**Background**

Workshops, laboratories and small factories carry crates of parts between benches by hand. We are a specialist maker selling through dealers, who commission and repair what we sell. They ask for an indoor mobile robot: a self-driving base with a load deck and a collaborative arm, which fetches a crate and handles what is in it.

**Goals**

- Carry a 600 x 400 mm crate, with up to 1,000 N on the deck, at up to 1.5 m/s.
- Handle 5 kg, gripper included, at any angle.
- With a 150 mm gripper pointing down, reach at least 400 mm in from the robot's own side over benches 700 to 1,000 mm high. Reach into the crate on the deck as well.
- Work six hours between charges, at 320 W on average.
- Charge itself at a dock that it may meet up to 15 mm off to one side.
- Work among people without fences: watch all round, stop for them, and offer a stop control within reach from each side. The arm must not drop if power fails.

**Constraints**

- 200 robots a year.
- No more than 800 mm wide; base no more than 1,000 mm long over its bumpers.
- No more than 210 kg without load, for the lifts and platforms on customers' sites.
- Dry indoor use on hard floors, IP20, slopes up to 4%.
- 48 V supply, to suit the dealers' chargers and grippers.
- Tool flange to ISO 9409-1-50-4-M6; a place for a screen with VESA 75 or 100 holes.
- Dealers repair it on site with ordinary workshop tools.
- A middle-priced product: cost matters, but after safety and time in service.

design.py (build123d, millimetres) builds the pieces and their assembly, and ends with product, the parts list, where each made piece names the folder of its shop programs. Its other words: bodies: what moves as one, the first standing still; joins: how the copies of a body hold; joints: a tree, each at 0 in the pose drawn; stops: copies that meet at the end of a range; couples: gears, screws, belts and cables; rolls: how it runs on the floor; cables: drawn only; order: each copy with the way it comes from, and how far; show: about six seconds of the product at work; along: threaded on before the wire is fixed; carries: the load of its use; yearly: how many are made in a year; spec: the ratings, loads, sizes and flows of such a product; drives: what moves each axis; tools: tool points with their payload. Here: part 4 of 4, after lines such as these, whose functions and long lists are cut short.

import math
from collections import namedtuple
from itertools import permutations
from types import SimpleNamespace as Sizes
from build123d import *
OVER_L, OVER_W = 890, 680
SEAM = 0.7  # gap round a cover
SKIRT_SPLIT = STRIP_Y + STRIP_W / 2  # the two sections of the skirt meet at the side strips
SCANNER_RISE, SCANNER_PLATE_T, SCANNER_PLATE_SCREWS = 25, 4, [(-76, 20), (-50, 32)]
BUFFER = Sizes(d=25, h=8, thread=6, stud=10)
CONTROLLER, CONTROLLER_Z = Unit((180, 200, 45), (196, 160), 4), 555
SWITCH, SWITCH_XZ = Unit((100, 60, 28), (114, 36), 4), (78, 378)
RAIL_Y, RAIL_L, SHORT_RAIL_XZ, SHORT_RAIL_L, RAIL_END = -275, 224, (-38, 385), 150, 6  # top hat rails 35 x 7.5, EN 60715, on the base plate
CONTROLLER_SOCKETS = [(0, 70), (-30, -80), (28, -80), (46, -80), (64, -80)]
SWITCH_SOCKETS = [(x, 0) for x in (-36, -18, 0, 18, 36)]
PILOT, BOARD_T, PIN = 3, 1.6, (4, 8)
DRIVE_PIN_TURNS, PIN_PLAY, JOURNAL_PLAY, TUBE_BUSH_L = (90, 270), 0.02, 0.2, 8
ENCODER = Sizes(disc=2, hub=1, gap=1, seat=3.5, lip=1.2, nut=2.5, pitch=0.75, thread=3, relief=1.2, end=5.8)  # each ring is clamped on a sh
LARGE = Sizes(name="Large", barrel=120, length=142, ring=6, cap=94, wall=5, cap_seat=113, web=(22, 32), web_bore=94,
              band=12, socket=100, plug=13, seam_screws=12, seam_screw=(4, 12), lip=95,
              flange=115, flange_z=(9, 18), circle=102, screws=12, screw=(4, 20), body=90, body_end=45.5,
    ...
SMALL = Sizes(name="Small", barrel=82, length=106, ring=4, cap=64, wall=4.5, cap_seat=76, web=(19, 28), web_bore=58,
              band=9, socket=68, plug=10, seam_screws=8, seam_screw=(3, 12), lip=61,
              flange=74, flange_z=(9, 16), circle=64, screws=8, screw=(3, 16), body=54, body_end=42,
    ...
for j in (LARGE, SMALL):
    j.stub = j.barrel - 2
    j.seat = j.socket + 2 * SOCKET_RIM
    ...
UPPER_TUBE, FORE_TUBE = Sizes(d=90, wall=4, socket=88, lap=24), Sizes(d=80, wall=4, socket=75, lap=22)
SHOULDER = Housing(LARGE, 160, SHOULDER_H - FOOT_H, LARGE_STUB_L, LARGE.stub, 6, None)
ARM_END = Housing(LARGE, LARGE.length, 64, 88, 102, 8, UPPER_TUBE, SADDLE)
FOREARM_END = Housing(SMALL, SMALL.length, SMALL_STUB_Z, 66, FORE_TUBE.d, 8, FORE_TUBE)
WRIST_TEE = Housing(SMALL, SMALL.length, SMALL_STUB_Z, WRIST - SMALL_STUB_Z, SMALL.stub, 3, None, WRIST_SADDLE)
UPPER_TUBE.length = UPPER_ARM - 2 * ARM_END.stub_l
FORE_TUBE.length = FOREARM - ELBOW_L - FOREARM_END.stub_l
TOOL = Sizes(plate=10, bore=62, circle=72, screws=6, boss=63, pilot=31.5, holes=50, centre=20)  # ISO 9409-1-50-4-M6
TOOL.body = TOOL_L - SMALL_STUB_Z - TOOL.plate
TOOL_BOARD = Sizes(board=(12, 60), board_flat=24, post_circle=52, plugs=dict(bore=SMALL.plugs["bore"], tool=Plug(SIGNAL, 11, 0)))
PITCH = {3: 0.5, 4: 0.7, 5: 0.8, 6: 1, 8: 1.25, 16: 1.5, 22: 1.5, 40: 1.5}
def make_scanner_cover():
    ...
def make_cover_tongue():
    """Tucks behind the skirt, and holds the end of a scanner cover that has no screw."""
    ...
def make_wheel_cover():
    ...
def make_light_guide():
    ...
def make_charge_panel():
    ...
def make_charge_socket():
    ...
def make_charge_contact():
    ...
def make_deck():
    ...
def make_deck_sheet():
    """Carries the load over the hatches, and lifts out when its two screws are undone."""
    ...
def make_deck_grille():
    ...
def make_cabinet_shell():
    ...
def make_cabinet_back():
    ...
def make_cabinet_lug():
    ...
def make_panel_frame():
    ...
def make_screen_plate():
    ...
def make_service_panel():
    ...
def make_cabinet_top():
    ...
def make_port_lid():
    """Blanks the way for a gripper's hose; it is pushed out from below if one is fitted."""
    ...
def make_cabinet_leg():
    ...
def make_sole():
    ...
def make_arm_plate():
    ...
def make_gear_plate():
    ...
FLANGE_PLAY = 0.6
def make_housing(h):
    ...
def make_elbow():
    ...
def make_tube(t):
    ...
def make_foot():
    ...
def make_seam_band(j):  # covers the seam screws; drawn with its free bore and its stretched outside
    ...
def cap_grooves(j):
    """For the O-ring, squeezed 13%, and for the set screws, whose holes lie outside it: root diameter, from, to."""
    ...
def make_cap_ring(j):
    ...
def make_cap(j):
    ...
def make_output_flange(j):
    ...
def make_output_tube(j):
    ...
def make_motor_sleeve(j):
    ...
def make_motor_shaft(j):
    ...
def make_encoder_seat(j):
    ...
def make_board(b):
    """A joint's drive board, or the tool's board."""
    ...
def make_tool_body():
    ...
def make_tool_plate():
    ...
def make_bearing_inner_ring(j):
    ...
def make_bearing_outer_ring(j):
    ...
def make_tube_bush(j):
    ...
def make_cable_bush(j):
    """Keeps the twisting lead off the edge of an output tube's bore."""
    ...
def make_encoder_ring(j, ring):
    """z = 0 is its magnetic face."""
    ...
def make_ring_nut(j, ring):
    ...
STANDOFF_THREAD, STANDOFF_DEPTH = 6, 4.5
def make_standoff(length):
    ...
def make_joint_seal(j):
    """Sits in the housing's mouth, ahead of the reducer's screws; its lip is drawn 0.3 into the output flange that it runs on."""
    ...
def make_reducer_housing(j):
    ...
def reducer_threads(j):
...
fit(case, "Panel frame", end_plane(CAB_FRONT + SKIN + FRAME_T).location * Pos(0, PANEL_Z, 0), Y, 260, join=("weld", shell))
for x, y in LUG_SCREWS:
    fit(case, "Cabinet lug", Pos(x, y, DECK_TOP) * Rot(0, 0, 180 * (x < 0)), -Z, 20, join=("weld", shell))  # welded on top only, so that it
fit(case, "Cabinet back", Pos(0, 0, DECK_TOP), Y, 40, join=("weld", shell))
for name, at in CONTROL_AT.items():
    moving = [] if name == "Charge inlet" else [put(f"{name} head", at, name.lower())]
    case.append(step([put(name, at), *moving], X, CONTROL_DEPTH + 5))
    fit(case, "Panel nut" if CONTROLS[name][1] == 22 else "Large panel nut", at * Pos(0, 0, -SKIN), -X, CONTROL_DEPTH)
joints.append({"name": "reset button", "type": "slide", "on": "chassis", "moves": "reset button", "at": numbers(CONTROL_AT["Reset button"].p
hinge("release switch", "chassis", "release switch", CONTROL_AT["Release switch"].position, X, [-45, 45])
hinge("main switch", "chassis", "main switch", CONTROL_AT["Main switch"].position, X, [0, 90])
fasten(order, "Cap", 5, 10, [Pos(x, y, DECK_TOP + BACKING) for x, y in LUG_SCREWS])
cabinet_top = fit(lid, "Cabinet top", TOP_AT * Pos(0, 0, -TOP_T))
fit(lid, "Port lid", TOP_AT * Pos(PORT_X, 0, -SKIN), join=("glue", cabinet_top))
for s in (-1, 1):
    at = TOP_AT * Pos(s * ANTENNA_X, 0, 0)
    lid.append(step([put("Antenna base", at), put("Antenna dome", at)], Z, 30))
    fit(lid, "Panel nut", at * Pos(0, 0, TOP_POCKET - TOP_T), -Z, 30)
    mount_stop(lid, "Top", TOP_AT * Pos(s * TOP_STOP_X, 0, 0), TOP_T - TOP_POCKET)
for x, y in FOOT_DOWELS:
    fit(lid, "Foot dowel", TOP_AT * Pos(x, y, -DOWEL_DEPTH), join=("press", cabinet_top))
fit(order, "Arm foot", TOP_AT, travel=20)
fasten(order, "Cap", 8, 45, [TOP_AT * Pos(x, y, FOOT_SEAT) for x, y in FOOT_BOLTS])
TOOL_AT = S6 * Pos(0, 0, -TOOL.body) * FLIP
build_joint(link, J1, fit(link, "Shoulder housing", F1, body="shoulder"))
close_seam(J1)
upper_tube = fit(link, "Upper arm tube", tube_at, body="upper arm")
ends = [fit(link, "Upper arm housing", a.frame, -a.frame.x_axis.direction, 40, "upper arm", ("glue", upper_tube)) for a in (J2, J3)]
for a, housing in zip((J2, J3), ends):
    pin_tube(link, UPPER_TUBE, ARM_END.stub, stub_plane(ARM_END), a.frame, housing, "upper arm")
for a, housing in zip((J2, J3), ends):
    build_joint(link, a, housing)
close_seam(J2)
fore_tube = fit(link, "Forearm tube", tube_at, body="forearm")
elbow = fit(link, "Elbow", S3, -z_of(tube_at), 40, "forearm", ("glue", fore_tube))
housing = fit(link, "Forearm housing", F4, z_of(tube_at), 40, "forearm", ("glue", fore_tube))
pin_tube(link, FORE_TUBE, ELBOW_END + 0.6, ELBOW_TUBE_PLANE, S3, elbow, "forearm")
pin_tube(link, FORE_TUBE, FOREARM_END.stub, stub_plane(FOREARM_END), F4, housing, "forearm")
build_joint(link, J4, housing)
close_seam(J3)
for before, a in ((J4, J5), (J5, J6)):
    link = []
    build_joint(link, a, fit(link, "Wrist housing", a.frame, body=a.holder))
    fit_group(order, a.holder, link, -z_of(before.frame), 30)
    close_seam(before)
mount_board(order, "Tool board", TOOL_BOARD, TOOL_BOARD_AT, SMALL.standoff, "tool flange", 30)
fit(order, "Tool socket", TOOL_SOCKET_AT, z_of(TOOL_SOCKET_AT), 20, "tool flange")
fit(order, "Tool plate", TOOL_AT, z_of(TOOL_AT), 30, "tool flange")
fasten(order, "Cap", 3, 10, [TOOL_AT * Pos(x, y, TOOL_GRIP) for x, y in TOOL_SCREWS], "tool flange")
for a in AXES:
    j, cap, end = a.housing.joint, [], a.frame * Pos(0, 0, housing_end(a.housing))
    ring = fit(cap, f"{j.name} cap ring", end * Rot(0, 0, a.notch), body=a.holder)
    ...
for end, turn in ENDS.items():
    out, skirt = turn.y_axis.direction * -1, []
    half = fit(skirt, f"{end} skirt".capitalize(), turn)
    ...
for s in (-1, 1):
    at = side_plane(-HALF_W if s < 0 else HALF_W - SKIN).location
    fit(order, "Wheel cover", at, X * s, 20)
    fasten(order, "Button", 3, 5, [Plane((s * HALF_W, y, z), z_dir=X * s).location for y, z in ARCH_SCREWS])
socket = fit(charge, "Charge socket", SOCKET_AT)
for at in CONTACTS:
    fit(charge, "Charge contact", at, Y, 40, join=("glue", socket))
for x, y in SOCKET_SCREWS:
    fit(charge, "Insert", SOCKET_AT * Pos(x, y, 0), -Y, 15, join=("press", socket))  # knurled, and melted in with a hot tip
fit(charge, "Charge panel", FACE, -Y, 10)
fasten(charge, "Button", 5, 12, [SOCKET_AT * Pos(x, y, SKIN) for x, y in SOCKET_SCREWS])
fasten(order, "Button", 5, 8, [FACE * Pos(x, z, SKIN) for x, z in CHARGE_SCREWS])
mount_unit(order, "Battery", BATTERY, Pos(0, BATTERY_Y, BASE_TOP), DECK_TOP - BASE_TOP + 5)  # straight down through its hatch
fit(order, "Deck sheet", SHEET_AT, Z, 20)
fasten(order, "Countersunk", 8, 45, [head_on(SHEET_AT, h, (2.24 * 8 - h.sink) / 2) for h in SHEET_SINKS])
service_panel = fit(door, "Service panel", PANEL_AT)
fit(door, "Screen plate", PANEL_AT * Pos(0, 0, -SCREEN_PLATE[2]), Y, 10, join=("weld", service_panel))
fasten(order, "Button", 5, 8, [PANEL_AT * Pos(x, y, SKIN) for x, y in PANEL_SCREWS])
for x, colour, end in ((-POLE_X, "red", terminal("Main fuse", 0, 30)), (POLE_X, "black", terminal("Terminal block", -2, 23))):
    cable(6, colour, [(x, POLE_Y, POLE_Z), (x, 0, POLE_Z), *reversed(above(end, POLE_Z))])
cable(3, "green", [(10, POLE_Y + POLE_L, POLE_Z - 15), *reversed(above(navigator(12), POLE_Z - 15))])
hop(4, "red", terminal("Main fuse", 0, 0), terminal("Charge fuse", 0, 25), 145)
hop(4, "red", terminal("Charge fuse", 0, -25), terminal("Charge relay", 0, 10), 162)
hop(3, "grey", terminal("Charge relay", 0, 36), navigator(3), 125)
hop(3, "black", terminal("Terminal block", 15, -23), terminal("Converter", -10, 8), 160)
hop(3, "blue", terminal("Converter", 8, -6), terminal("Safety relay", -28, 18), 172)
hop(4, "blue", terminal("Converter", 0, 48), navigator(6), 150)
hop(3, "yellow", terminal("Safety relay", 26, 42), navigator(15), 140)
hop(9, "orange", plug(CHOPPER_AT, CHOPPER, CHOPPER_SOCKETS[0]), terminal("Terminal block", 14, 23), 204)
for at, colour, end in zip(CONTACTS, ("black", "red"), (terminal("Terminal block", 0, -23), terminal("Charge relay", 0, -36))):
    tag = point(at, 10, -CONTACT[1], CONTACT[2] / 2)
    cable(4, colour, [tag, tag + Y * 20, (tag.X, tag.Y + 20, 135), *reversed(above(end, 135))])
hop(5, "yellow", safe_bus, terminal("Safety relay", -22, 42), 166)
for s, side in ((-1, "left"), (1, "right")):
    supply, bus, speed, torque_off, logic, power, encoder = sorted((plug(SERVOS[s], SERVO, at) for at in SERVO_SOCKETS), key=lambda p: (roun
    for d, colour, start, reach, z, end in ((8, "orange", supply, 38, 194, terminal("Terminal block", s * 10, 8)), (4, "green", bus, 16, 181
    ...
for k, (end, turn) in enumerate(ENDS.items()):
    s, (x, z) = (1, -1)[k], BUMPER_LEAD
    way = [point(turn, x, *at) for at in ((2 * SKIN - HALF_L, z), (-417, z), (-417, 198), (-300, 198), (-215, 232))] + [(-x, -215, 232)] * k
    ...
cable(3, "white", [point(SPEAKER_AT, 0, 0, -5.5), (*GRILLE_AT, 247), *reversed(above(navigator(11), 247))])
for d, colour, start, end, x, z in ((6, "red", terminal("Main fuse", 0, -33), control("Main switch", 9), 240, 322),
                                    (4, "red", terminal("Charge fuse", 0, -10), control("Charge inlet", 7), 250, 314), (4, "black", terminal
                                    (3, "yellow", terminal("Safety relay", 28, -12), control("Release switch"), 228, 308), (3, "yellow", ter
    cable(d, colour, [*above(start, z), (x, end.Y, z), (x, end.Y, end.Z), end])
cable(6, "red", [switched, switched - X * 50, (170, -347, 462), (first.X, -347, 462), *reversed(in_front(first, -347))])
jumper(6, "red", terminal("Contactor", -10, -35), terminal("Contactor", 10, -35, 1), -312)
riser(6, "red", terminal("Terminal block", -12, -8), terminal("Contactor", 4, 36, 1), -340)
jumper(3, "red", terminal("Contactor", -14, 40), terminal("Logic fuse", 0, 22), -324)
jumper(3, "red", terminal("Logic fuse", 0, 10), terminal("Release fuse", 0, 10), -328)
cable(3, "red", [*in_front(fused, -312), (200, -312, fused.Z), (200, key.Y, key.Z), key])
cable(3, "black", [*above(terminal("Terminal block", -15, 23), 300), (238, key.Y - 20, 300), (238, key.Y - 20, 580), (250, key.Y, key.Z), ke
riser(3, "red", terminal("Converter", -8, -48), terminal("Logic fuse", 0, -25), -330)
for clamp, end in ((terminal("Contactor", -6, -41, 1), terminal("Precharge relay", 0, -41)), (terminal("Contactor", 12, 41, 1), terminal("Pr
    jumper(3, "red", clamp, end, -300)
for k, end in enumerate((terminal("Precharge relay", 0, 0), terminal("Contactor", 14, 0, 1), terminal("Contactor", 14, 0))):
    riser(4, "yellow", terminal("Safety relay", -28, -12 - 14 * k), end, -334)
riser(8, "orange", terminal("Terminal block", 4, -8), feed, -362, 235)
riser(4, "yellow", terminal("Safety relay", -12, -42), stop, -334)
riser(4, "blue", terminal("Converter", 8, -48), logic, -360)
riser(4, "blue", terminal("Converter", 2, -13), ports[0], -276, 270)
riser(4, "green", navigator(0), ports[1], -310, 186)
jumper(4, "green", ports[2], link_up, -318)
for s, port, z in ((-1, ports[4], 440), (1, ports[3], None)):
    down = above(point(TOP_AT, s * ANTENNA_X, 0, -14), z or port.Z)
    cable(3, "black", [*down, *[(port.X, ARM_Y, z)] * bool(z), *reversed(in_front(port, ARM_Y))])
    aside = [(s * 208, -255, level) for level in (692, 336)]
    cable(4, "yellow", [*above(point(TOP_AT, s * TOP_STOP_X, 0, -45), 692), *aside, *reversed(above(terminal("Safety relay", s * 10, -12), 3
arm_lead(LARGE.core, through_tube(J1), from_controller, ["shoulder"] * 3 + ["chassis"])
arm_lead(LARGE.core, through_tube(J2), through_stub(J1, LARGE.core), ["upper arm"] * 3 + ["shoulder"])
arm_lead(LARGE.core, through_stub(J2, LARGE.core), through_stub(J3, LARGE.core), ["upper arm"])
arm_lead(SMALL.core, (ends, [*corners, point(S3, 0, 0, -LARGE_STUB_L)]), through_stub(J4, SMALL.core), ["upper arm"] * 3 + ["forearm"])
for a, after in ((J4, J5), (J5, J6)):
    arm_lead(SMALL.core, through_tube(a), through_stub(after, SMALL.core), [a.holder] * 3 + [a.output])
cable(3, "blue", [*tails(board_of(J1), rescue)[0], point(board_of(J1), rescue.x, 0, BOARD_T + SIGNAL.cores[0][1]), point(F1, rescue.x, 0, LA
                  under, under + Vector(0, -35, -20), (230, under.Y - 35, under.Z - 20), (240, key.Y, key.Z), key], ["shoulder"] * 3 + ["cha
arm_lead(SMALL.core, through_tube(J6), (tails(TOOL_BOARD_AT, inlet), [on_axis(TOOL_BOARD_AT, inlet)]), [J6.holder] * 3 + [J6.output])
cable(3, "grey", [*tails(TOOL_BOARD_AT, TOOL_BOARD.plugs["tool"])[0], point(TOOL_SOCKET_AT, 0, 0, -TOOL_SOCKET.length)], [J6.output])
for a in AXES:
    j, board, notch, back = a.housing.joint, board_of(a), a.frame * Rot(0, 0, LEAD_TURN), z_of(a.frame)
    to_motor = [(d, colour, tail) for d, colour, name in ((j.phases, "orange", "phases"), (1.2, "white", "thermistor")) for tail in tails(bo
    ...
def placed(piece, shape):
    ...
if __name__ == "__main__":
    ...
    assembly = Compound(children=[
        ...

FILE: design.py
        *placed("Rear bumper edge", make_bumper(SKIRT_SPLIT)),  # Rear bumper edge
        *placed("Front bumper edge", make_bumper(-SKIRT_SPLIT - SEAM)),  # Front bumper edge
        *placed("Scanner cover", make_scanner_cover()),  # Scanner cover
        *placed("Cover tongue", make_cover_tongue()),  # Cover tongue
        *placed("Light guide", make_light_guide()),  # Light guide
        *placed("Light strip", make_light_strip()),  # Light strip
        *placed("Wheel cover", make_wheel_cover()),  # Wheel cover
        *placed("Charge socket", make_charge_socket()),  # Charge socket
        *placed("Charge contact", make_charge_contact()),  # Charge contact
        *placed("Insert", make_insert()),  # Insert
        *placed("Charge panel", make_charge_panel()),  # Charge panel
        *placed("Deck", make_deck()),  # Deck
        *placed("Speaker", make_speaker()),  # Speaker
        *placed("Deck grille", make_deck_grille()),  # Deck grille
        *placed("Arm plate", make_arm_plate()),  # Arm plate
        *placed("Cabinet leg", make_cabinet_leg()),  # Cabinet leg
        *placed("Sole", make_sole()),  # Sole
        *placed("Gear plate", make_gear_plate()),  # Gear plate
        *placed("Arm controller", make_unit(CONTROLLER, CONTROLLER_SOCKETS)),  # Arm controller
        *placed("Network switch", make_unit(SWITCH, SWITCH_SOCKETS)),  # Network switch
        *placed("Cabinet shell", make_cabinet_shell()),  # Cabinet shell
        *placed("Panel frame", make_panel_frame()),  # Panel frame
        *placed("Cabinet lug", make_cabinet_lug()),  # Cabinet lug
        *placed("Cabinet back", make_cabinet_back()),  # Cabinet back
        *placed("Cabinet top", make_cabinet_top()),  # Cabinet top
        *placed("Port lid", make_port_lid()),  # Port lid
        *placed("Antenna base", make_antenna_base()),  # Antenna base
        *placed("Antenna dome", make_antenna_dome()),  # Antenna dome
        *placed("Top stop body", make_stop_body(60, 2, 36)),  # Top stop body
        *placed("Top stop head", make_top_stop_head()),  # Top stop head
        *placed("Foot dowel", make_dowel(6, 20)),  # Foot dowel
        *placed("Arm foot", make_foot()),  # Arm foot
        *placed("Shoulder housing", make_housing(SHOULDER)),  # Shoulder housing
        *placed("Large motor sleeve", make_motor_sleeve(LARGE)),  # Large motor sleeve
        *placed("Large bearing outer ring", make_bearing_outer_ring(LARGE)),  # Large bearing outer ring
        *placed("Large bearing inner ring", make_bearing_inner_ring(LARGE)),  # Large bearing inner ring
        *placed("Large stator", make_stator(LARGE)),  # Large stator
        *placed("Large windings", make_windings(LARGE)),  # Large windings
        *placed("Large reducer housing", make_reducer_housing(LARGE)),  # Large reducer housing
        *placed("Large reducer output", make_reducer_output(LARGE)),  # Large reducer output
        *placed("Large reducer input", make_reducer_input(LARGE)),  # Large reducer input
        *placed("Large motor shaft", make_motor_shaft(LARGE)),  # Large motor shaft
        *placed("Large rotor", make_rotor(LARGE)),  # Large rotor
        *placed("Large drive pin", make_dowel(*LARGE.drive_pin)),  # Large drive pin
        *placed("Large tube bush", make_tube_bush(LARGE)),  # Large tube bush
        *placed("Large output flange", make_output_flange(LARGE)),  # Large output flange
        *placed("Large output tube", make_output_tube(LARGE)),  # Large output tube
        *placed("Large cable bush", make_cable_bush(LARGE)),  # Large cable bush
        *placed("Locating pin", make_dowel(*PIN)),  # Locating pin
        *placed("Large brake", make_brake(LARGE)),  # Large brake
        *placed("Large brake disc", make_brake_disc(LARGE)),  # Large brake disc
        *placed("Large encoder seat", make_encoder_seat(LARGE)),  # Large encoder seat
        *placed("Large motor encoder ring", make_encoder_ring(LARGE, "motor")),  # Large motor encoder ring
        *placed("Large motor ring nut", make_ring_nut(LARGE, "motor")),  # Large motor ring nut
        *placed("Large encoder reader", make_encoder_reader(LARGE)),  # Large encoder reader
        *placed("Large output encoder ring", make_encoder_ring(LARGE, "output")),  # Large output encoder ring
        *placed("Large output ring nut", make_ring_nut(LARGE, "output")),  # Large output ring nut
        *placed("Standoff M3x8", make_standoff(LARGE.standoff)),  # Standoff M3x8

        *placed("Large drive board", make_board(LARGE)),  # Large drive board
        *placed("Large joint seal", make_joint_seal(LARGE)),  # Large joint seal
        *placed("Large seam band", make_seam_band(LARGE)),  # Large seam band
        *placed("Upper arm tube", make_tube(UPPER_TUBE)),  # Upper arm tube
        *placed("Upper arm housing", make_housing(ARM_END)),  # Upper arm housing
        *placed("Tube pin", make_dowel(*PIN)),  # Tube pin
        *placed("Forearm tube", make_tube(FORE_TUBE)),  # Forearm tube
        *placed("Elbow", make_elbow()),  # Elbow
        *placed("Forearm housing", make_housing(FOREARM_END)),  # Forearm housing
        *placed("Small motor sleeve", make_motor_sleeve(SMALL)),  # Small motor sleeve
        *placed("Small bearing outer ring", make_bearing_outer_ring(SMALL)),  # Small bearing outer ring
        *placed("Small bearing inner ring", make_bearing_inner_ring(SMALL)),  # Small bearing inner ring
        *placed("Small stator", make_stator(SMALL)),  # Small stator
        *placed("Small windings", make_windings(SMALL)),  # Small windings
        *placed("Small reducer housing", make_reducer_housing(SMALL)),  # Small reducer housing
        *placed("Small reducer output", make_reducer_output(SMALL)),  # Small reducer output
        *placed("Small reducer input", make_reducer_input(SMALL)),  # Small reducer input
        *placed("Small motor shaft", make_motor_shaft(SMALL)),  # Small motor shaft
        *placed("Small rotor", make_rotor(SMALL)),  # Small rotor
        *placed("Small drive pin", make_dowel(*SMALL.drive_pin)),  # Small drive pin
        *placed("Small tube bush", make_tube_bush(SMALL)),  # Small tube bush
        *placed("Small output flange", make_output_flange(SMALL)),  # Small output flange
        *placed("Small output tube", make_output_tube(SMALL)),  # Small output tube
        *placed("Small cable bush", make_cable_bush(SMALL)),  # Small cable bush
        *placed("Small brake", make_brake(SMALL)),  # Small brake
        *placed("Small brake disc", make_brake_disc(SMALL)),  # Small brake disc
        *placed("Small encoder seat", make_encoder_seat(SMALL)),  # Small encoder seat
        *placed("Small motor encoder ring", make_encoder_ring(SMALL, "motor")),  # Small motor encoder ring
        *placed("Small motor ring nut", make_ring_nut(SMALL, "motor")),  # Small motor ring nut
        *placed("Small encoder reader", make_encoder_reader(SMALL)),  # Small encoder reader
        *placed("Small output encoder ring", make_encoder_ring(SMALL, "output")),  # Small output encoder ring
        *placed("Small output ring nut", make_ring_nut(SMALL, "output")),  # Small output ring nut
        *placed("Standoff M3x6", make_standoff(SMALL.standoff)),  # Standoff M3x6
        *placed("Small drive board", make_board(SMALL)),  # Small drive board
        *placed("Small joint seal", make_joint_seal(SMALL)),  # Small joint seal
        *placed("Wrist housing", make_housing(WRIST_TEE)),  # Wrist housing
        *placed("Small seam band", make_seam_band(SMALL)),  # Small seam band
        *placed("Tool body", make_tool_body()),  # Tool body
        *placed("Tool board", make_board(TOOL_BOARD)),  # Tool board
        *placed("Tool plate", make_tool_plate()),  # Tool plate
        *placed("Tool socket", make_tool_socket()),  # Tool socket
        *placed("Large cap ring", make_cap_ring(LARGE)),  # Large cap ring
        *placed("Large cap", make_cap(LARGE)),  # Large cap
        *placed("Large O-ring", make_o_ring(LARGE)),  # Large O-ring
        *placed("Small cap ring", make_cap_ring(SMALL)),  # Small cap ring
        *placed("Small cap", make_cap(SMALL)),  # Small cap
        *placed("Small O-ring", make_o_ring(SMALL)),  # Small O-ring
        *placed("Deck sheet", make_deck_sheet()),  # Deck sheet
        *placed("Service panel", make_service_panel()),  # Service panel
        *placed("Screen plate", make_screen_plate()),  # Screen plate
        *placed("Button screw M3x5", make_screw("Button", 3, 5)),  # Button screw M3x5
        *placed("Button screw M5x8", make_screw("Button", 5, 8)),  # Button screw M5x8
        *placed("Button screw M5x12", make_screw("Button", 5, 12)),  # Button screw M5x12
        *placed("Cap screw M3x5", make_screw("Cap", 3, 5)),  # Cap screw M3x5
        *placed("Cap screw M3x8", make_screw("Cap", 3, 8)),  # Cap screw M3x8
        *placed("Cap screw M3x10", make_screw("Cap", 3, 10)),  # Cap screw M3x10
        *placed("Cap screw M3x16", make_screw("Cap", 3, 16)),  # Cap screw M3x16
        *placed("Cap screw M3x20", make_screw("Cap", 3, 20)),  # Cap screw M3x20
        *placed("Cap screw M3x25", make_screw("Cap", 3, 25)),  # Cap screw M3x25
        *placed("Cap screw M4x8", make_screw("Cap", 4, 8)),  # Cap screw M4x8
        *placed("Cap screw M4x10", make_screw("Cap", 4, 10)),  # Cap screw M4x10
        *placed("Cap screw M4x20", make_screw("Cap", 4, 20)),  # Cap screw M4x20
        *placed("Cap screw M5x8", make_screw("Cap", 5, 8)),  # Cap screw M5x8
        *placed("Cap screw M5x10", make_screw("Cap", 5, 10)),  # Cap screw M5x10
        *placed("Cap screw M5x16", make_screw("Cap", 5, 16)),  # Cap screw M5x16
        *placed("Cap screw M5x35", make_screw("Cap", 5, 35)),  # Cap screw M5x35
        *placed("Cap screw M6x10", make_screw("Cap", 6, 10)),  # Cap screw M6x10
        *placed("Cap screw M8x12", make_screw("Cap", 8, 12)),  # Cap screw M8x12
        *placed("Cap screw M8x20", make_screw("Cap", 8, 20)),  # Cap screw M8x20
        *placed("Cap screw M8x45", make_screw("Cap", 8, 45)),  # Cap screw M8x45
        *placed("Cap screw M8x55", make_screw("Cap", 8, 55)),  # Cap screw M8x55
        *placed("Countersunk screw M3x12", make_screw("Countersunk", 3, 12)),  # Countersunk screw M3x12
        *placed("Countersunk screw M4x10", make_screw("Countersunk", 4, 10)),  # Countersunk screw M4x10
        *placed("Countersunk screw M4x12", make_screw("Countersunk", 4, 12)),  # Countersunk screw M4x12
        *placed("Countersunk screw M8x45", make_screw("Countersunk", 8, 45)),  # Countersunk screw M8x45
        *placed("Set screw M3x4", make_screw("Set", 3, 4)),  # Set screw M3x4
        *placed("Set screw M4x4", make_screw("Set", 4, 4)),  # Set screw M4x4
    ])


# ================================================================ product
GREY, DARK, ARM_WHITE, BLACK = "#74787d paint", "#55595d paint", "#d6d7d8 paint", "#1c1d1f paint"
S235, DC01, ALU, CAST_ALU, TURNING_STEEL = "mild steel S235", "steel DC01", "aluminium 6061-T6", "aluminium A356", "free-cutting steel 11SMnPb30"


def bought(name, material, finish, grams, threads=None):
    return {"bought": name, "material": material, "finish": finish, "grams": grams, **({"threads": threads} if threads else {})}


def tapped(holes):
    return [{"male": False, "d": h.d, "pitch": PITCH[h.d], "from": numbers(h.at), "to": numbers(Vector(h.at) + Vector(h.along) * h.depth)} for h in holes]


def thread(male, d, z0, z1, pitch=None):
    return [{"male": male, "d": d, "pitch": pitch or PITCH[d], "from": [0, 0, z0], "to": [0, 0, z1]}]


# The foundry supplies the castings heat treated to T6; the grade's name leaves that out
made = {
    "Base plate": (S235, BLACK), "Rib": (S235, BLACK), "Cross rib": (S235, BLACK), "Castor bracket": (S235, BLACK), "Front bracket": (S235, BLACK),
    "Deck post": (TURNING_STEEL, "zinc steel"), "Front post": (TURNING_STEEL, "zinc steel"), "Scanner plate": (S235, "zinc steel"),
    "Swing arm": (S235, "zinc steel"), "Castor pad": (S235, "zinc steel"), "Pivot block": (ALU, "aluminium"), "Pivot pin": ("steel C45", "blackened steel"),
    "Stop post": (ALU, "aluminium"), "Ledge stay": (S235, DARK), "Skirt tab": (S235, DARK),
    "Ledge": (DC01, DARK), "Slot wall": (DC01, DARK), "Rear skirt": (DC01, GREY), "Front skirt": (DC01, GREY), "Arch frame": (S235, DARK), "Charge frame": (S235, DARK), "Cover tab": (S235, DARK),
    "Stop recess": ("PA12", "#1c1d1f plastic"), "Side strip": ("PC", "#26282a plastic"), "Scanner cover": (DC01, GREY), "Cover tongue": (DC01, DARK),
    "Light guide": ("acrylic", "#3fdcff plastic"), "Wheel cover": (DC01, GREY), "Charge socket": ("PA12", "#1c1d1f plastic"), "Charge contact": ("brass C260", "brass"), "Charge panel": (DC01, GREY),
    "Deck": (ALU, GREY), "Deck sheet": ("aluminium 5052-H32", "#b6b8b7 paint"), "Deck grille": ("acrylic", "#2a2b2d plastic"),
    "Arm plate": (S235, BLACK), "Cabinet leg": (S235, BLACK), "Sole": (S235, BLACK), "Gear plate": (S235, BLACK),
    "Cabinet shell": (DC01, GREY), "Panel frame": (S235, DARK), "Cabinet lug": (S235, DARK), "Cabinet back": (DC01, GREY), "Cabinet top": (ALU, "#606468 paint"),
    "Port lid": ("aluminium 5052-H32", "#2a2b2d paint"), "Service panel": (DC01, GREY), "Screen plate": (S235, DARK),
    "Arm foot": (ALU, "#b9bbbd paint"), "Shoulder housing": (CAST_ALU, ARM_WHITE), "Upper arm housing": (CAST_ALU, ARM_WHITE), "Elbow": (CAST_ALU, ARM_WHITE),
    "Forearm housing": (CAST_ALU, ARM_WHITE), "Wrist housing": (CAST_ALU, ARM_WHITE), "Upper arm tube": (ALU, ARM_WHITE), "Forearm tube": (ALU, ARM_WHITE),
    "Tool body": (ALU, "aluminium"), "Tool board": ("FR4", "green"), "Tool plate": (ALU, "aluminium")}
for j in (LARGE, SMALL):
    made |= {f"{j.name} {piece}": how for piece, how in {
        "motor sleeve": (ALU, "aluminium"), "motor shaft": ("steel C45", "steel"), "output flange": (ALU, "aluminium"), "output tube": ("stainless steel 304", "stainless steel"),
        "encoder seat": (ALU, "aluminium"), "drive board": ("FR4", "green"), "seam band": ("silicone", "#d0d1d2 plastic"), "cap ring": (ALU, "#e01414 paint"), "cap": ("aluminium 5052-H32", "#cdced0 paint")}.items()}
pieces = {name: {"folder": name.lower().replace(" ", "_"), "material": material, "finish": finish} for name, (material, finish) in made.items()}

CASTOR_NAME = "swivel castor for vehicles, polyurethane wheel 100 x 32, 128 high, plate 100 x 85, 150 kg"
GEARMOTOR = "servo gearmotor 48 V 400 W, 1.27 N m at 3000 rpm, 3500 rpm at most, with sin/cos safety encoder and holding brake, planetary gearbox 64, 20 to 1, flange output"
SCANNER, ANTENNA = "safety laser scanner 270 degrees, protective range 3 m, eight field sets chosen by two-channel inputs, 24 V 4 W", "Wi-Fi dome antenna, M22 stud"
SIDE_STOP, TOP_STOP = "emergency stop button 22 mm, 36 mm head, twist release, 2 NC", "flat latching stop button 22 mm with yellow disc, 2 NC"
RESET, RELEASE = "lit push button 22 mm, 24 V, 1 NO", "key selector switch 22 mm, three positions, spring return to the middle, 4 NO a side, 1 A 60 V DC"
MAIN_SWITCH = "battery isolator switch 100 A 60 V DC, lockable knob, M40 x 1.5 shank"
pieces |= {
    "Castor plate": bought(CASTOR_NAME, "zinc steel", "zinc steel", 295), "Castor fork": bought(CASTOR_NAME, "zinc steel", "zinc steel", 304),
    "Castor wheel": bought(CASTOR_NAME, "polyurethane on nylon", "#3a3c3e plastic", 198),
    "Wheel gearmotor": bought(GEARMOTOR, "steel", BLACK, 2700), "Wheel gearmotor output": bought(GEARMOTOR, "steel", "steel", 250, tapped(GEARBOX_THREADS)),
    "Drive wheel": bought("drive wheel 180 x 50, polyurethane on aluminium, for flange ISO 9409-1-31.5, 250 kg", "polyurethane on aluminium", "#3a3c3e plastic", 1500),
    "Pivot bush": bought("flanged sintered bush 20 x 26 x 20", "sintered bronze", "bronze", 34), "Pivot clip": bought("external circlip DIN 471 20 x 1.2", "spring steel", "blackened steel", 1.3),
    "Rocker buffer": bought(f"rubber stop buffer {BUFFER.d} x {BUFFER.h}, stud M{BUFFER.thread} x {BUFFER.stud}", "rubber NR", "black rubber", 13, thread(True, BUFFER.thread, 0, BUFFER.stud)),
    "Battery": bought("lithium iron phosphate battery 48 V 40 Ah with protection board and thermistor", "steel", "#23466e paint", 22000),
    "Navigation controller": bought("navigation controller with inertial sensor and audio output, 24 V 30 W", "aluminium", BLACK, 1100),
    "Wheel servo drive": bought("servo drive 48 V, 12 A, 30 A peak, with 24 V logic supply, brake output, safe stop, safe torque off and looped-through encoder", "aluminium", BLACK, 350),
    "Speed monitor": bought("safe speed and direction monitor for two sin/cos encoders, with safe bus and six two-channel outputs, 24 V 3 W", "PA6", "#f0c800 plastic", 260),
    "Brake chopper": bought("brake chopper with resistor, for 48 V drives, on at 60 V, 60 W, 2 kW for 1 s", "aluminium", BLACK, 300),
    "Arm controller": bought("arm controller 48 V DC, its output switched and limited to 20 A, with 24 V logic supply, safety inputs and a two-channel safe output for the travel poses", "steel", "#c4c6c8 paint", 2100),
    "Network switch": bought("Ethernet switch and Wi-Fi client, 24 V 6 W", "steel", BLACK, 250),
    "Top hat rail": bought(f"top hat rail 35 x 7.5 x {RAIL_L}", "zinc steel", "zinc steel", 80), "Short rail": bought(f"top hat rail 35 x 7.5 x {SHORT_RAIL_L}", "zinc steel", "zinc steel", 54),
    "Main fuse": bought("fuse switch 63 A 80 V DC, clips on a 35 mm rail", "PA6", "#d8d8d0 plastic", 170),
    "Charge fuse": bought("fuse terminal with blade fuse 25 A 58 V, clips on a 35 mm rail", "PA6", "black plastic", 25),
    "Logic fuse": bought("fuse terminal with blade fuse 5 A 58 V, clips on a 35 mm rail", "PA6", "black plastic", 25),
    "Release fuse": bought("fuse terminal with blade fuse 1 A 58 V, clips on a 35 mm rail", "PA6", "black plastic", 25),
    "Contactor": bought("safety contactor 80 A 60 V DC with mirror contact, 24 V coil, clips on a 35 mm rail", "PA6", "#606468 plastic", 480),
    "Precharge relay": bought("relay 10 A 60 V DC with 22 ohm precharge resistor, 24 V coil, clips on a 35 mm rail", "PA6", "#d8d8d0 plastic", 130),
    "Charge relay": bought("relay 40 A 60 V DC, 24 V coil, clips on a 35 mm rail", "PA6", "#d8d8d0 plastic", 130),
    "Terminal block": bought("two-pole distribution block 100 A with blade fuses 80 V, three of 20 A and one of 30 A, clips on a 35 mm rail", "PA6", "#3060b0 plastic", 150),
    "Converter": bought("DC converter 48 V to 24 V 120 W, clips on a 35 mm rail", "aluminium", "aluminium", 510),
    "Safety relay": bought("configurable safety relay 24 V, twelve two-channel inputs, eight safe outputs and a safe bus, clips on a 35 mm rail", "PA6", "#f0c800 plastic", 480),
    "Reset button": bought(RESET, "PA6", "black plastic", 24, thread(True, 22, -15, 0)), "Reset button head": bought(RESET, "PC", "#2a62d8 plastic", 3),
    "Release switch": bought(RELEASE, "PA6", "black plastic", 30, thread(True, 22, -15, 0)), "Release switch head": bought(RELEASE, "zinc", "nickel", 24),
    "Main switch": bought(MAIN_SWITCH, "PA6", "#f0c800 plastic", 150, thread(True, 40, -15, 0)), "Main switch head": bought(MAIN_SWITCH, "PA6", "#d80f12 plastic", 22),
    "Charge inlet": bought("touch-safe charger socket, 2 poles, 30 A 60 V DC, M40 x 1.5 shank", "PA6", "black plastic", 85, thread(True, 40, -15, 0)),
    "Large panel nut": bought("panel nut M40 x 1.5", "brass", "nickel", 21, thread(False, 40, -5, 0)),
    "Earth strap": bought("antistatic floor strap", "rubber", "black rubber", 4),
    "Laser scanner": bought(SCANNER, "aluminium", "#6a6d70 paint", 300, tapped(SCANNER_THREADS)), "Laser scanner window": bought(SCANNER, "PC", "#b8625e plastic", 30),
    "Side stop body": bought(SIDE_STOP, "PA6", "black plastic", 40, thread(True, 22, -15, 0)), "Side stop head": bought(SIDE_STOP, "PA6", "#d80f12 plastic", 14),
    "Top stop body": bought(TOP_STOP, "PA6", "#f2b03a plastic", 40, thread(True, 22, -15, 0)), "Top stop head": bought(TOP_STOP, "PA6", "#ff3c1e plastic", 4),
    "Panel nut": bought("panel nut M22 x 1.5", "brass", "nickel", 10, thread(False, 22, -5, 0)),
    "Antenna base": bought(ANTENNA, "zinc", "#64676a paint", 90, thread(True, 22, -14, 0)), "Antenna dome": bought(ANTENNA, "ASA", "#d3d1b8 plastic", 25),
    "Rear bumper edge": bought("safety switch edge 22 x 14 x 1760, self-adhesive, 2 NC", "rubber", "#2e3032 rubber", 520),
    "Front bumper edge": bought("safety switch edge 22 x 14 x 1190, self-adhesive, 2 NC", "rubber", "#2e3032 rubber", 353),
    "Light strip": bought("LED strip 24 V 2 W, cyan, self-adhesive", "silicone", "#c8f4ff plastic", 6),
    "Speaker": bought("flat voice loudspeaker, 40 round, 8 ohm 2 W", "steel", "black plastic", 9),
    "Tool socket": bought("panel socket M12, 8 pins, 48 V 2 A, M16 x 1.5 shank", "brass", "#3a3b3d paint", 20, thread(True, 16, -14, 0)),
    "Foot dowel": {"bought": "ISO2338 6x20"}, "Pivot dowel": {"bought": "ISO2338 6x12"}, "Locating pin": {"bought": "ISO2338 4x8"}, "Tube pin": {"bought": "ISO2338 4x8", "finish": ARM_WHITE},
    "Insert": {"bought": "INSERT M5x9.5"},
    "Scanner spacer": bought(f"spacer sleeve 5.3 x 12 x {SCANNER_RISE}", "aluminium", "aluminium", 6)}
for j, reducer, motor, bearing, brake, grams in (
        (LARGE, "25, 100 to 1, 87 N m, 140 mean, 204 peak, bore 29", "85 x 23, bore 51, 2.4 N m, 48 V 19 A, 3000 rpm", "6806", "2 N m, 48 V 10 W", (1428, 420, 200, 290, 170, 188, 16, 10, 330, 45, 16, 12, 20)),
        (SMALL, "14, 100 to 1, 10 N m, 14 mean, 36 peak, bore 14", "50 x 8, bore 26, 0.25 N m, 48 V 3.4 A", "6704", "0.3 N m, 48 V 6 W", (483, 142, 74, 40, 43, 33, 4, 2, 110, 18, 10, 7, 12))):
    reducer, motor = f"strain wave reducer, high-torque hollow unit {reducer}, input with two flats, output with two pin holes", f"frameless torque motor {motor}, with thermistor"
    brake, bearing = f"hollow spring-applied brake {brake}", f"thin section ball bearing {bearing}, {j.bearing[0]} x {j.bearing[2]} x {j.bearing_z[1] - j.bearing_z[0]}"
    encoder = f"dual magnetic ring encoder {j.encoder}, absolute 19 bit, 3.3 V"
    parts = [("reducer housing", reducer, "alloy steel", "grey steel", None), ("reducer output", reducer, "bearing steel", "bright steel", tapped(reducer_threads(j))),
             ("reducer input", reducer, "alloy steel", "bright steel", None), ("stator", motor, "laminated silicon steel", "steel", None), ("windings", motor, "copper, potted", "copper", None),
             ("rotor", motor, "steel ring with neodymium magnets", "nickel", None), ("bearing outer ring", bearing, "bearing steel", "bright steel", None),
             ("bearing inner ring", bearing, "bearing steel", "bright steel", None), ("brake", brake, "steel", "blackened steel", None), ("brake disc", brake, "steel", "steel", None)]
    parts += [("motor encoder ring", f"magnetic encoder ring {j.encoder}, bore {j.nuts['motor'][0]}", "steel", "blackened steel", None), ("encoder reader", f"reader of a {encoder}", "FR4", "green", None),
              ("output encoder ring", f"magnetic encoder ring {j.encoder}, bore {j.nuts['output'][0]}", "steel", "blackened steel", None)]
    pieces |= {f"{j.name} {piece}": bought(name, material, finish, mass, threads) for (piece, name, material, finish, threads), mass in zip(parts, grams)}
    for (ring, (d, outer)), mass in zip(j.nuts.items(), (5.6, 3.4) if j is LARGE else (2.4, 1.7)):
        pieces[f"{j.name} {ring} ring nut"] = bought(f"slotted ring nut M{d} x {ENCODER.pitch}, {outer} across", "stainless steel", "stainless steel", mass, thread(False, d, 0, ENCODER.nut, ENCODER.pitch))
    pieces[f"Standoff M3x{j.standoff}"] = bought(f"hexagon standoff M3 x {j.standoff}, male and female", "brass", "nickel", round(j.standoff / 5, 1),
                                                 thread(True, 3, -STANDOFF_THREAD, 0) + thread(False, 3, j.standoff - STANDOFF_DEPTH, j.standoff))
    pieces[f"{j.name} joint seal"] = bought(f"axial lip seal {j.lip} x {j.flange + FLANGE_PLAY:g} x 4.6", "rubber NBR", "black rubber", 9 if j is LARGE else 4)
    pieces[f"{j.name} tube bush"] = bought(f"dry plastic plain bush {j.tube[1]} x {j.shaft_bore} x {TUBE_BUSH_L}, bore E10 once pressed in", "PA6 with PTFE", "#c9b98a plastic", 1.2 if j is LARGE else 0.5)
    pieces[f"{j.name} drive pin"] = {"bought": "ISO2338 {}x{}".format(*j.drive_pin)}
    pieces[f"{j.name} cable bush"] = bought(f"flanged nylon cable bush for a {j.tube[0]} hole", "PA6", "black plastic", 0.4)
    pieces[f"{j.name} O-ring"] = {"bought": f"ORING {math.floor(cap_grooves(j)[0][0])}x1.5"}  # stretched under 1% onto its groove
pieces |= {name: {"bought": f"{STANDARD[kind]} M{d}x{length}", "finish": "blackened steel"} for name, (kind, d, length) in screws.items()}

REST = dict.fromkeys(("J1", "J2", "J3", "J4", "J5", "J6"), 0)
OVER_DECK = dict(J1=0, J2=130, J3=-44, J4=-4, J5=-90, J6=0)
ON_DECK = dict(J1=0, J2=148, J3=-61, J4=-2, J5=-90, J6=-60)
AT_BENCH = dict(J1=85, J2=115, J3=-75, J4=-50, J5=-90, J6=120)

product = {
    "name": "Mobile manipulator",
    "yearly": 200,
    "pieces": pieces,
    "bodies": bodies,
    "joins": joins,
    "joints": joints,
    "stops": stops,
    "couples": couples,
    "drives": drives,
    "rolls": {"along": [0, 1, 0], "wheels": wheels},
    "tools": [{"on": "Tool plate-1", "at": numbers(point(TOOL_AT, 0, 0, TOOL.plate)), "payload_kg": 5}],
    "carries": [{"on": ["Deck sheet-1"], "newtons": 1000}],

    # 48 V, 63 A, 10 mm2: battery, main fuse, main switch, two contactors in series, distribution block. The first contactor closes, then the precharge relay across the second, then the second.
    # From the block's 20 A fuses orange leads of 2 x 2.5 mm2 go to each wheel servo drive (25 A peak) and the arm controller (20 A), and from its 30 A fuse one of 2 x 4 mm2
    # to the brake chopper, which takes what the drives give back above 60 V (33 A for 1 s).
    # 48 V, 20 A charging, 4 mm2: the two dock contacts, through the charge relay (closed by the navigation controller only when docked) and its 25 A fuse to the main fuse.
    # The charge inlet joins at that fuse, past relay and main switch, so a flat battery charges with everything off. A green lead takes the battery's charge and temperature to the navigation controller.
    # 24 V, 5 A: converter, fused between main switch and contactors; blue leads to the navigation controller (which feeds scanners, lights and speaker), safety relay, network switch, arm controller and servo drives.
    # Safety relay, yellow leads in: four stop buttons, two bumper edges, two scanners, the contactors' mirror contacts, reset button, release switch and the arm controller's travel pose output.
    # Out: both contactors, precharge relay, safe stop, torque off and brake release of the two servo drives in parallel, the arm controller's safety inputs, and its state to the navigation controller.
    # A scanner or bumper stops wheels and arm under control, and controllers and gripper keep their power. A stop button also takes the torque off and drops both contactors, until the reset is pressed.
    # Speed monitor: it reads both wheels' sin/cos encoders (green leads, looped through the servo drives) and chooses both scanners' field sets by speed and direction (yellow leads);
    # the navigation controller has no say in that. Its supply and safe bus come from the safety relay, which stops the wheels above 1.5 m/s or if an encoder's two tracks disagree.
    # It stops them above 0.3 m/s unless the arm is in a travel pose, folded as drawn or over the deck: stretched out behind, the arm takes weight off the drive wheels.
    # Fields, for 0.2 s of response, 0.75 m/s2 of braking (empty, down a slope of 5%, at a friction of 0.6) and 0.1 m to spare: 1.9 m up to 1.5 m/s, 0.7 m up to 0.8 m/s, and with the arm in any pose 0.3 m up to 0.3 m/s.
    # They begin where the arm ends: in a travel pose 0.26 m behind the rear bumper, over which the folded elbow stands out, and in any other pose at the circle of the arm's reach.
    # Under 0.1 m/s the field is cut out for dock and bench, and the bumpers guard, with 4 mm of braking on the level. At rest the fields lie round the arm's reach.
    # Release switch, held by its key with the torque off: one way opens the wheels' brakes. The other opens only J1's, which holds no weight, so that the arm is swung off a person and cannot sink.
    # It puts 48 V from the 1 A release fuse straight on that coil, by a blue two-core lead of its own; a diode keeps it off the arm's rail, which stays dead.
    # Wheels: each servo drive has a green bus lead, an orange servo cable of 4 x 1.5 mm2 with a brake pair (12 A, 25 A peak; bent at five diameters), and a green one for its encoder.
    # Arm: a 48 V pair and a bus pair run from board to board through the output tubes: 20 A up to the elbow, which feeds the wrist from a smaller socket behind a 7 A fuse (5.8 A at rated torque and full speed).
    # Each drive board feeds its motor (orange, 24 A or 7.3 A peak) and its brake (blue, 48 V, fused, pulsed down once open), and reads the thermistor (white) and both encoder rings (green, 3.3 V). Without supply all brakes close.
    # A brake's coil has two switches in series: the processor's, and a watchdog's, which opens and puts the bridge to sleep 10 ms after the processor's last beat.
    # The coil's voltage is read back, and each switch is tried alone at every stop; if one fails, or a board falls silent, the arm controller cuts the arm's 48 V.
    # Tool board, behind a 2 A fuse: 24 V (current limited) or 48 V (resettable fuse) at 0.8 A, two digital outputs, two digital and two analogue inputs; a grey lead to the tool socket.
    "cables": cables,
    "order": order,
    "show": [{"move": {"roll": 500}, "seconds": 1.5}, {"move": OVER_DECK, "seconds": 1.5}, {"move": ON_DECK, "seconds": 0.6}, {"move": OVER_DECK, "seconds": 0.6},
             {"move": AT_BENCH, "seconds": 1.4}, {"move": REST, "seconds": 1.4}],
    "spec": {"grams": 185000, "volts": 48, "watts": 320, "run_hours": 6, "ip": 20, "size": [OVER_W, None, None],
             "mates": [["Tool plate-1", "PCD 50"], ["Screen plate-1", "VESA 100"]]},
}
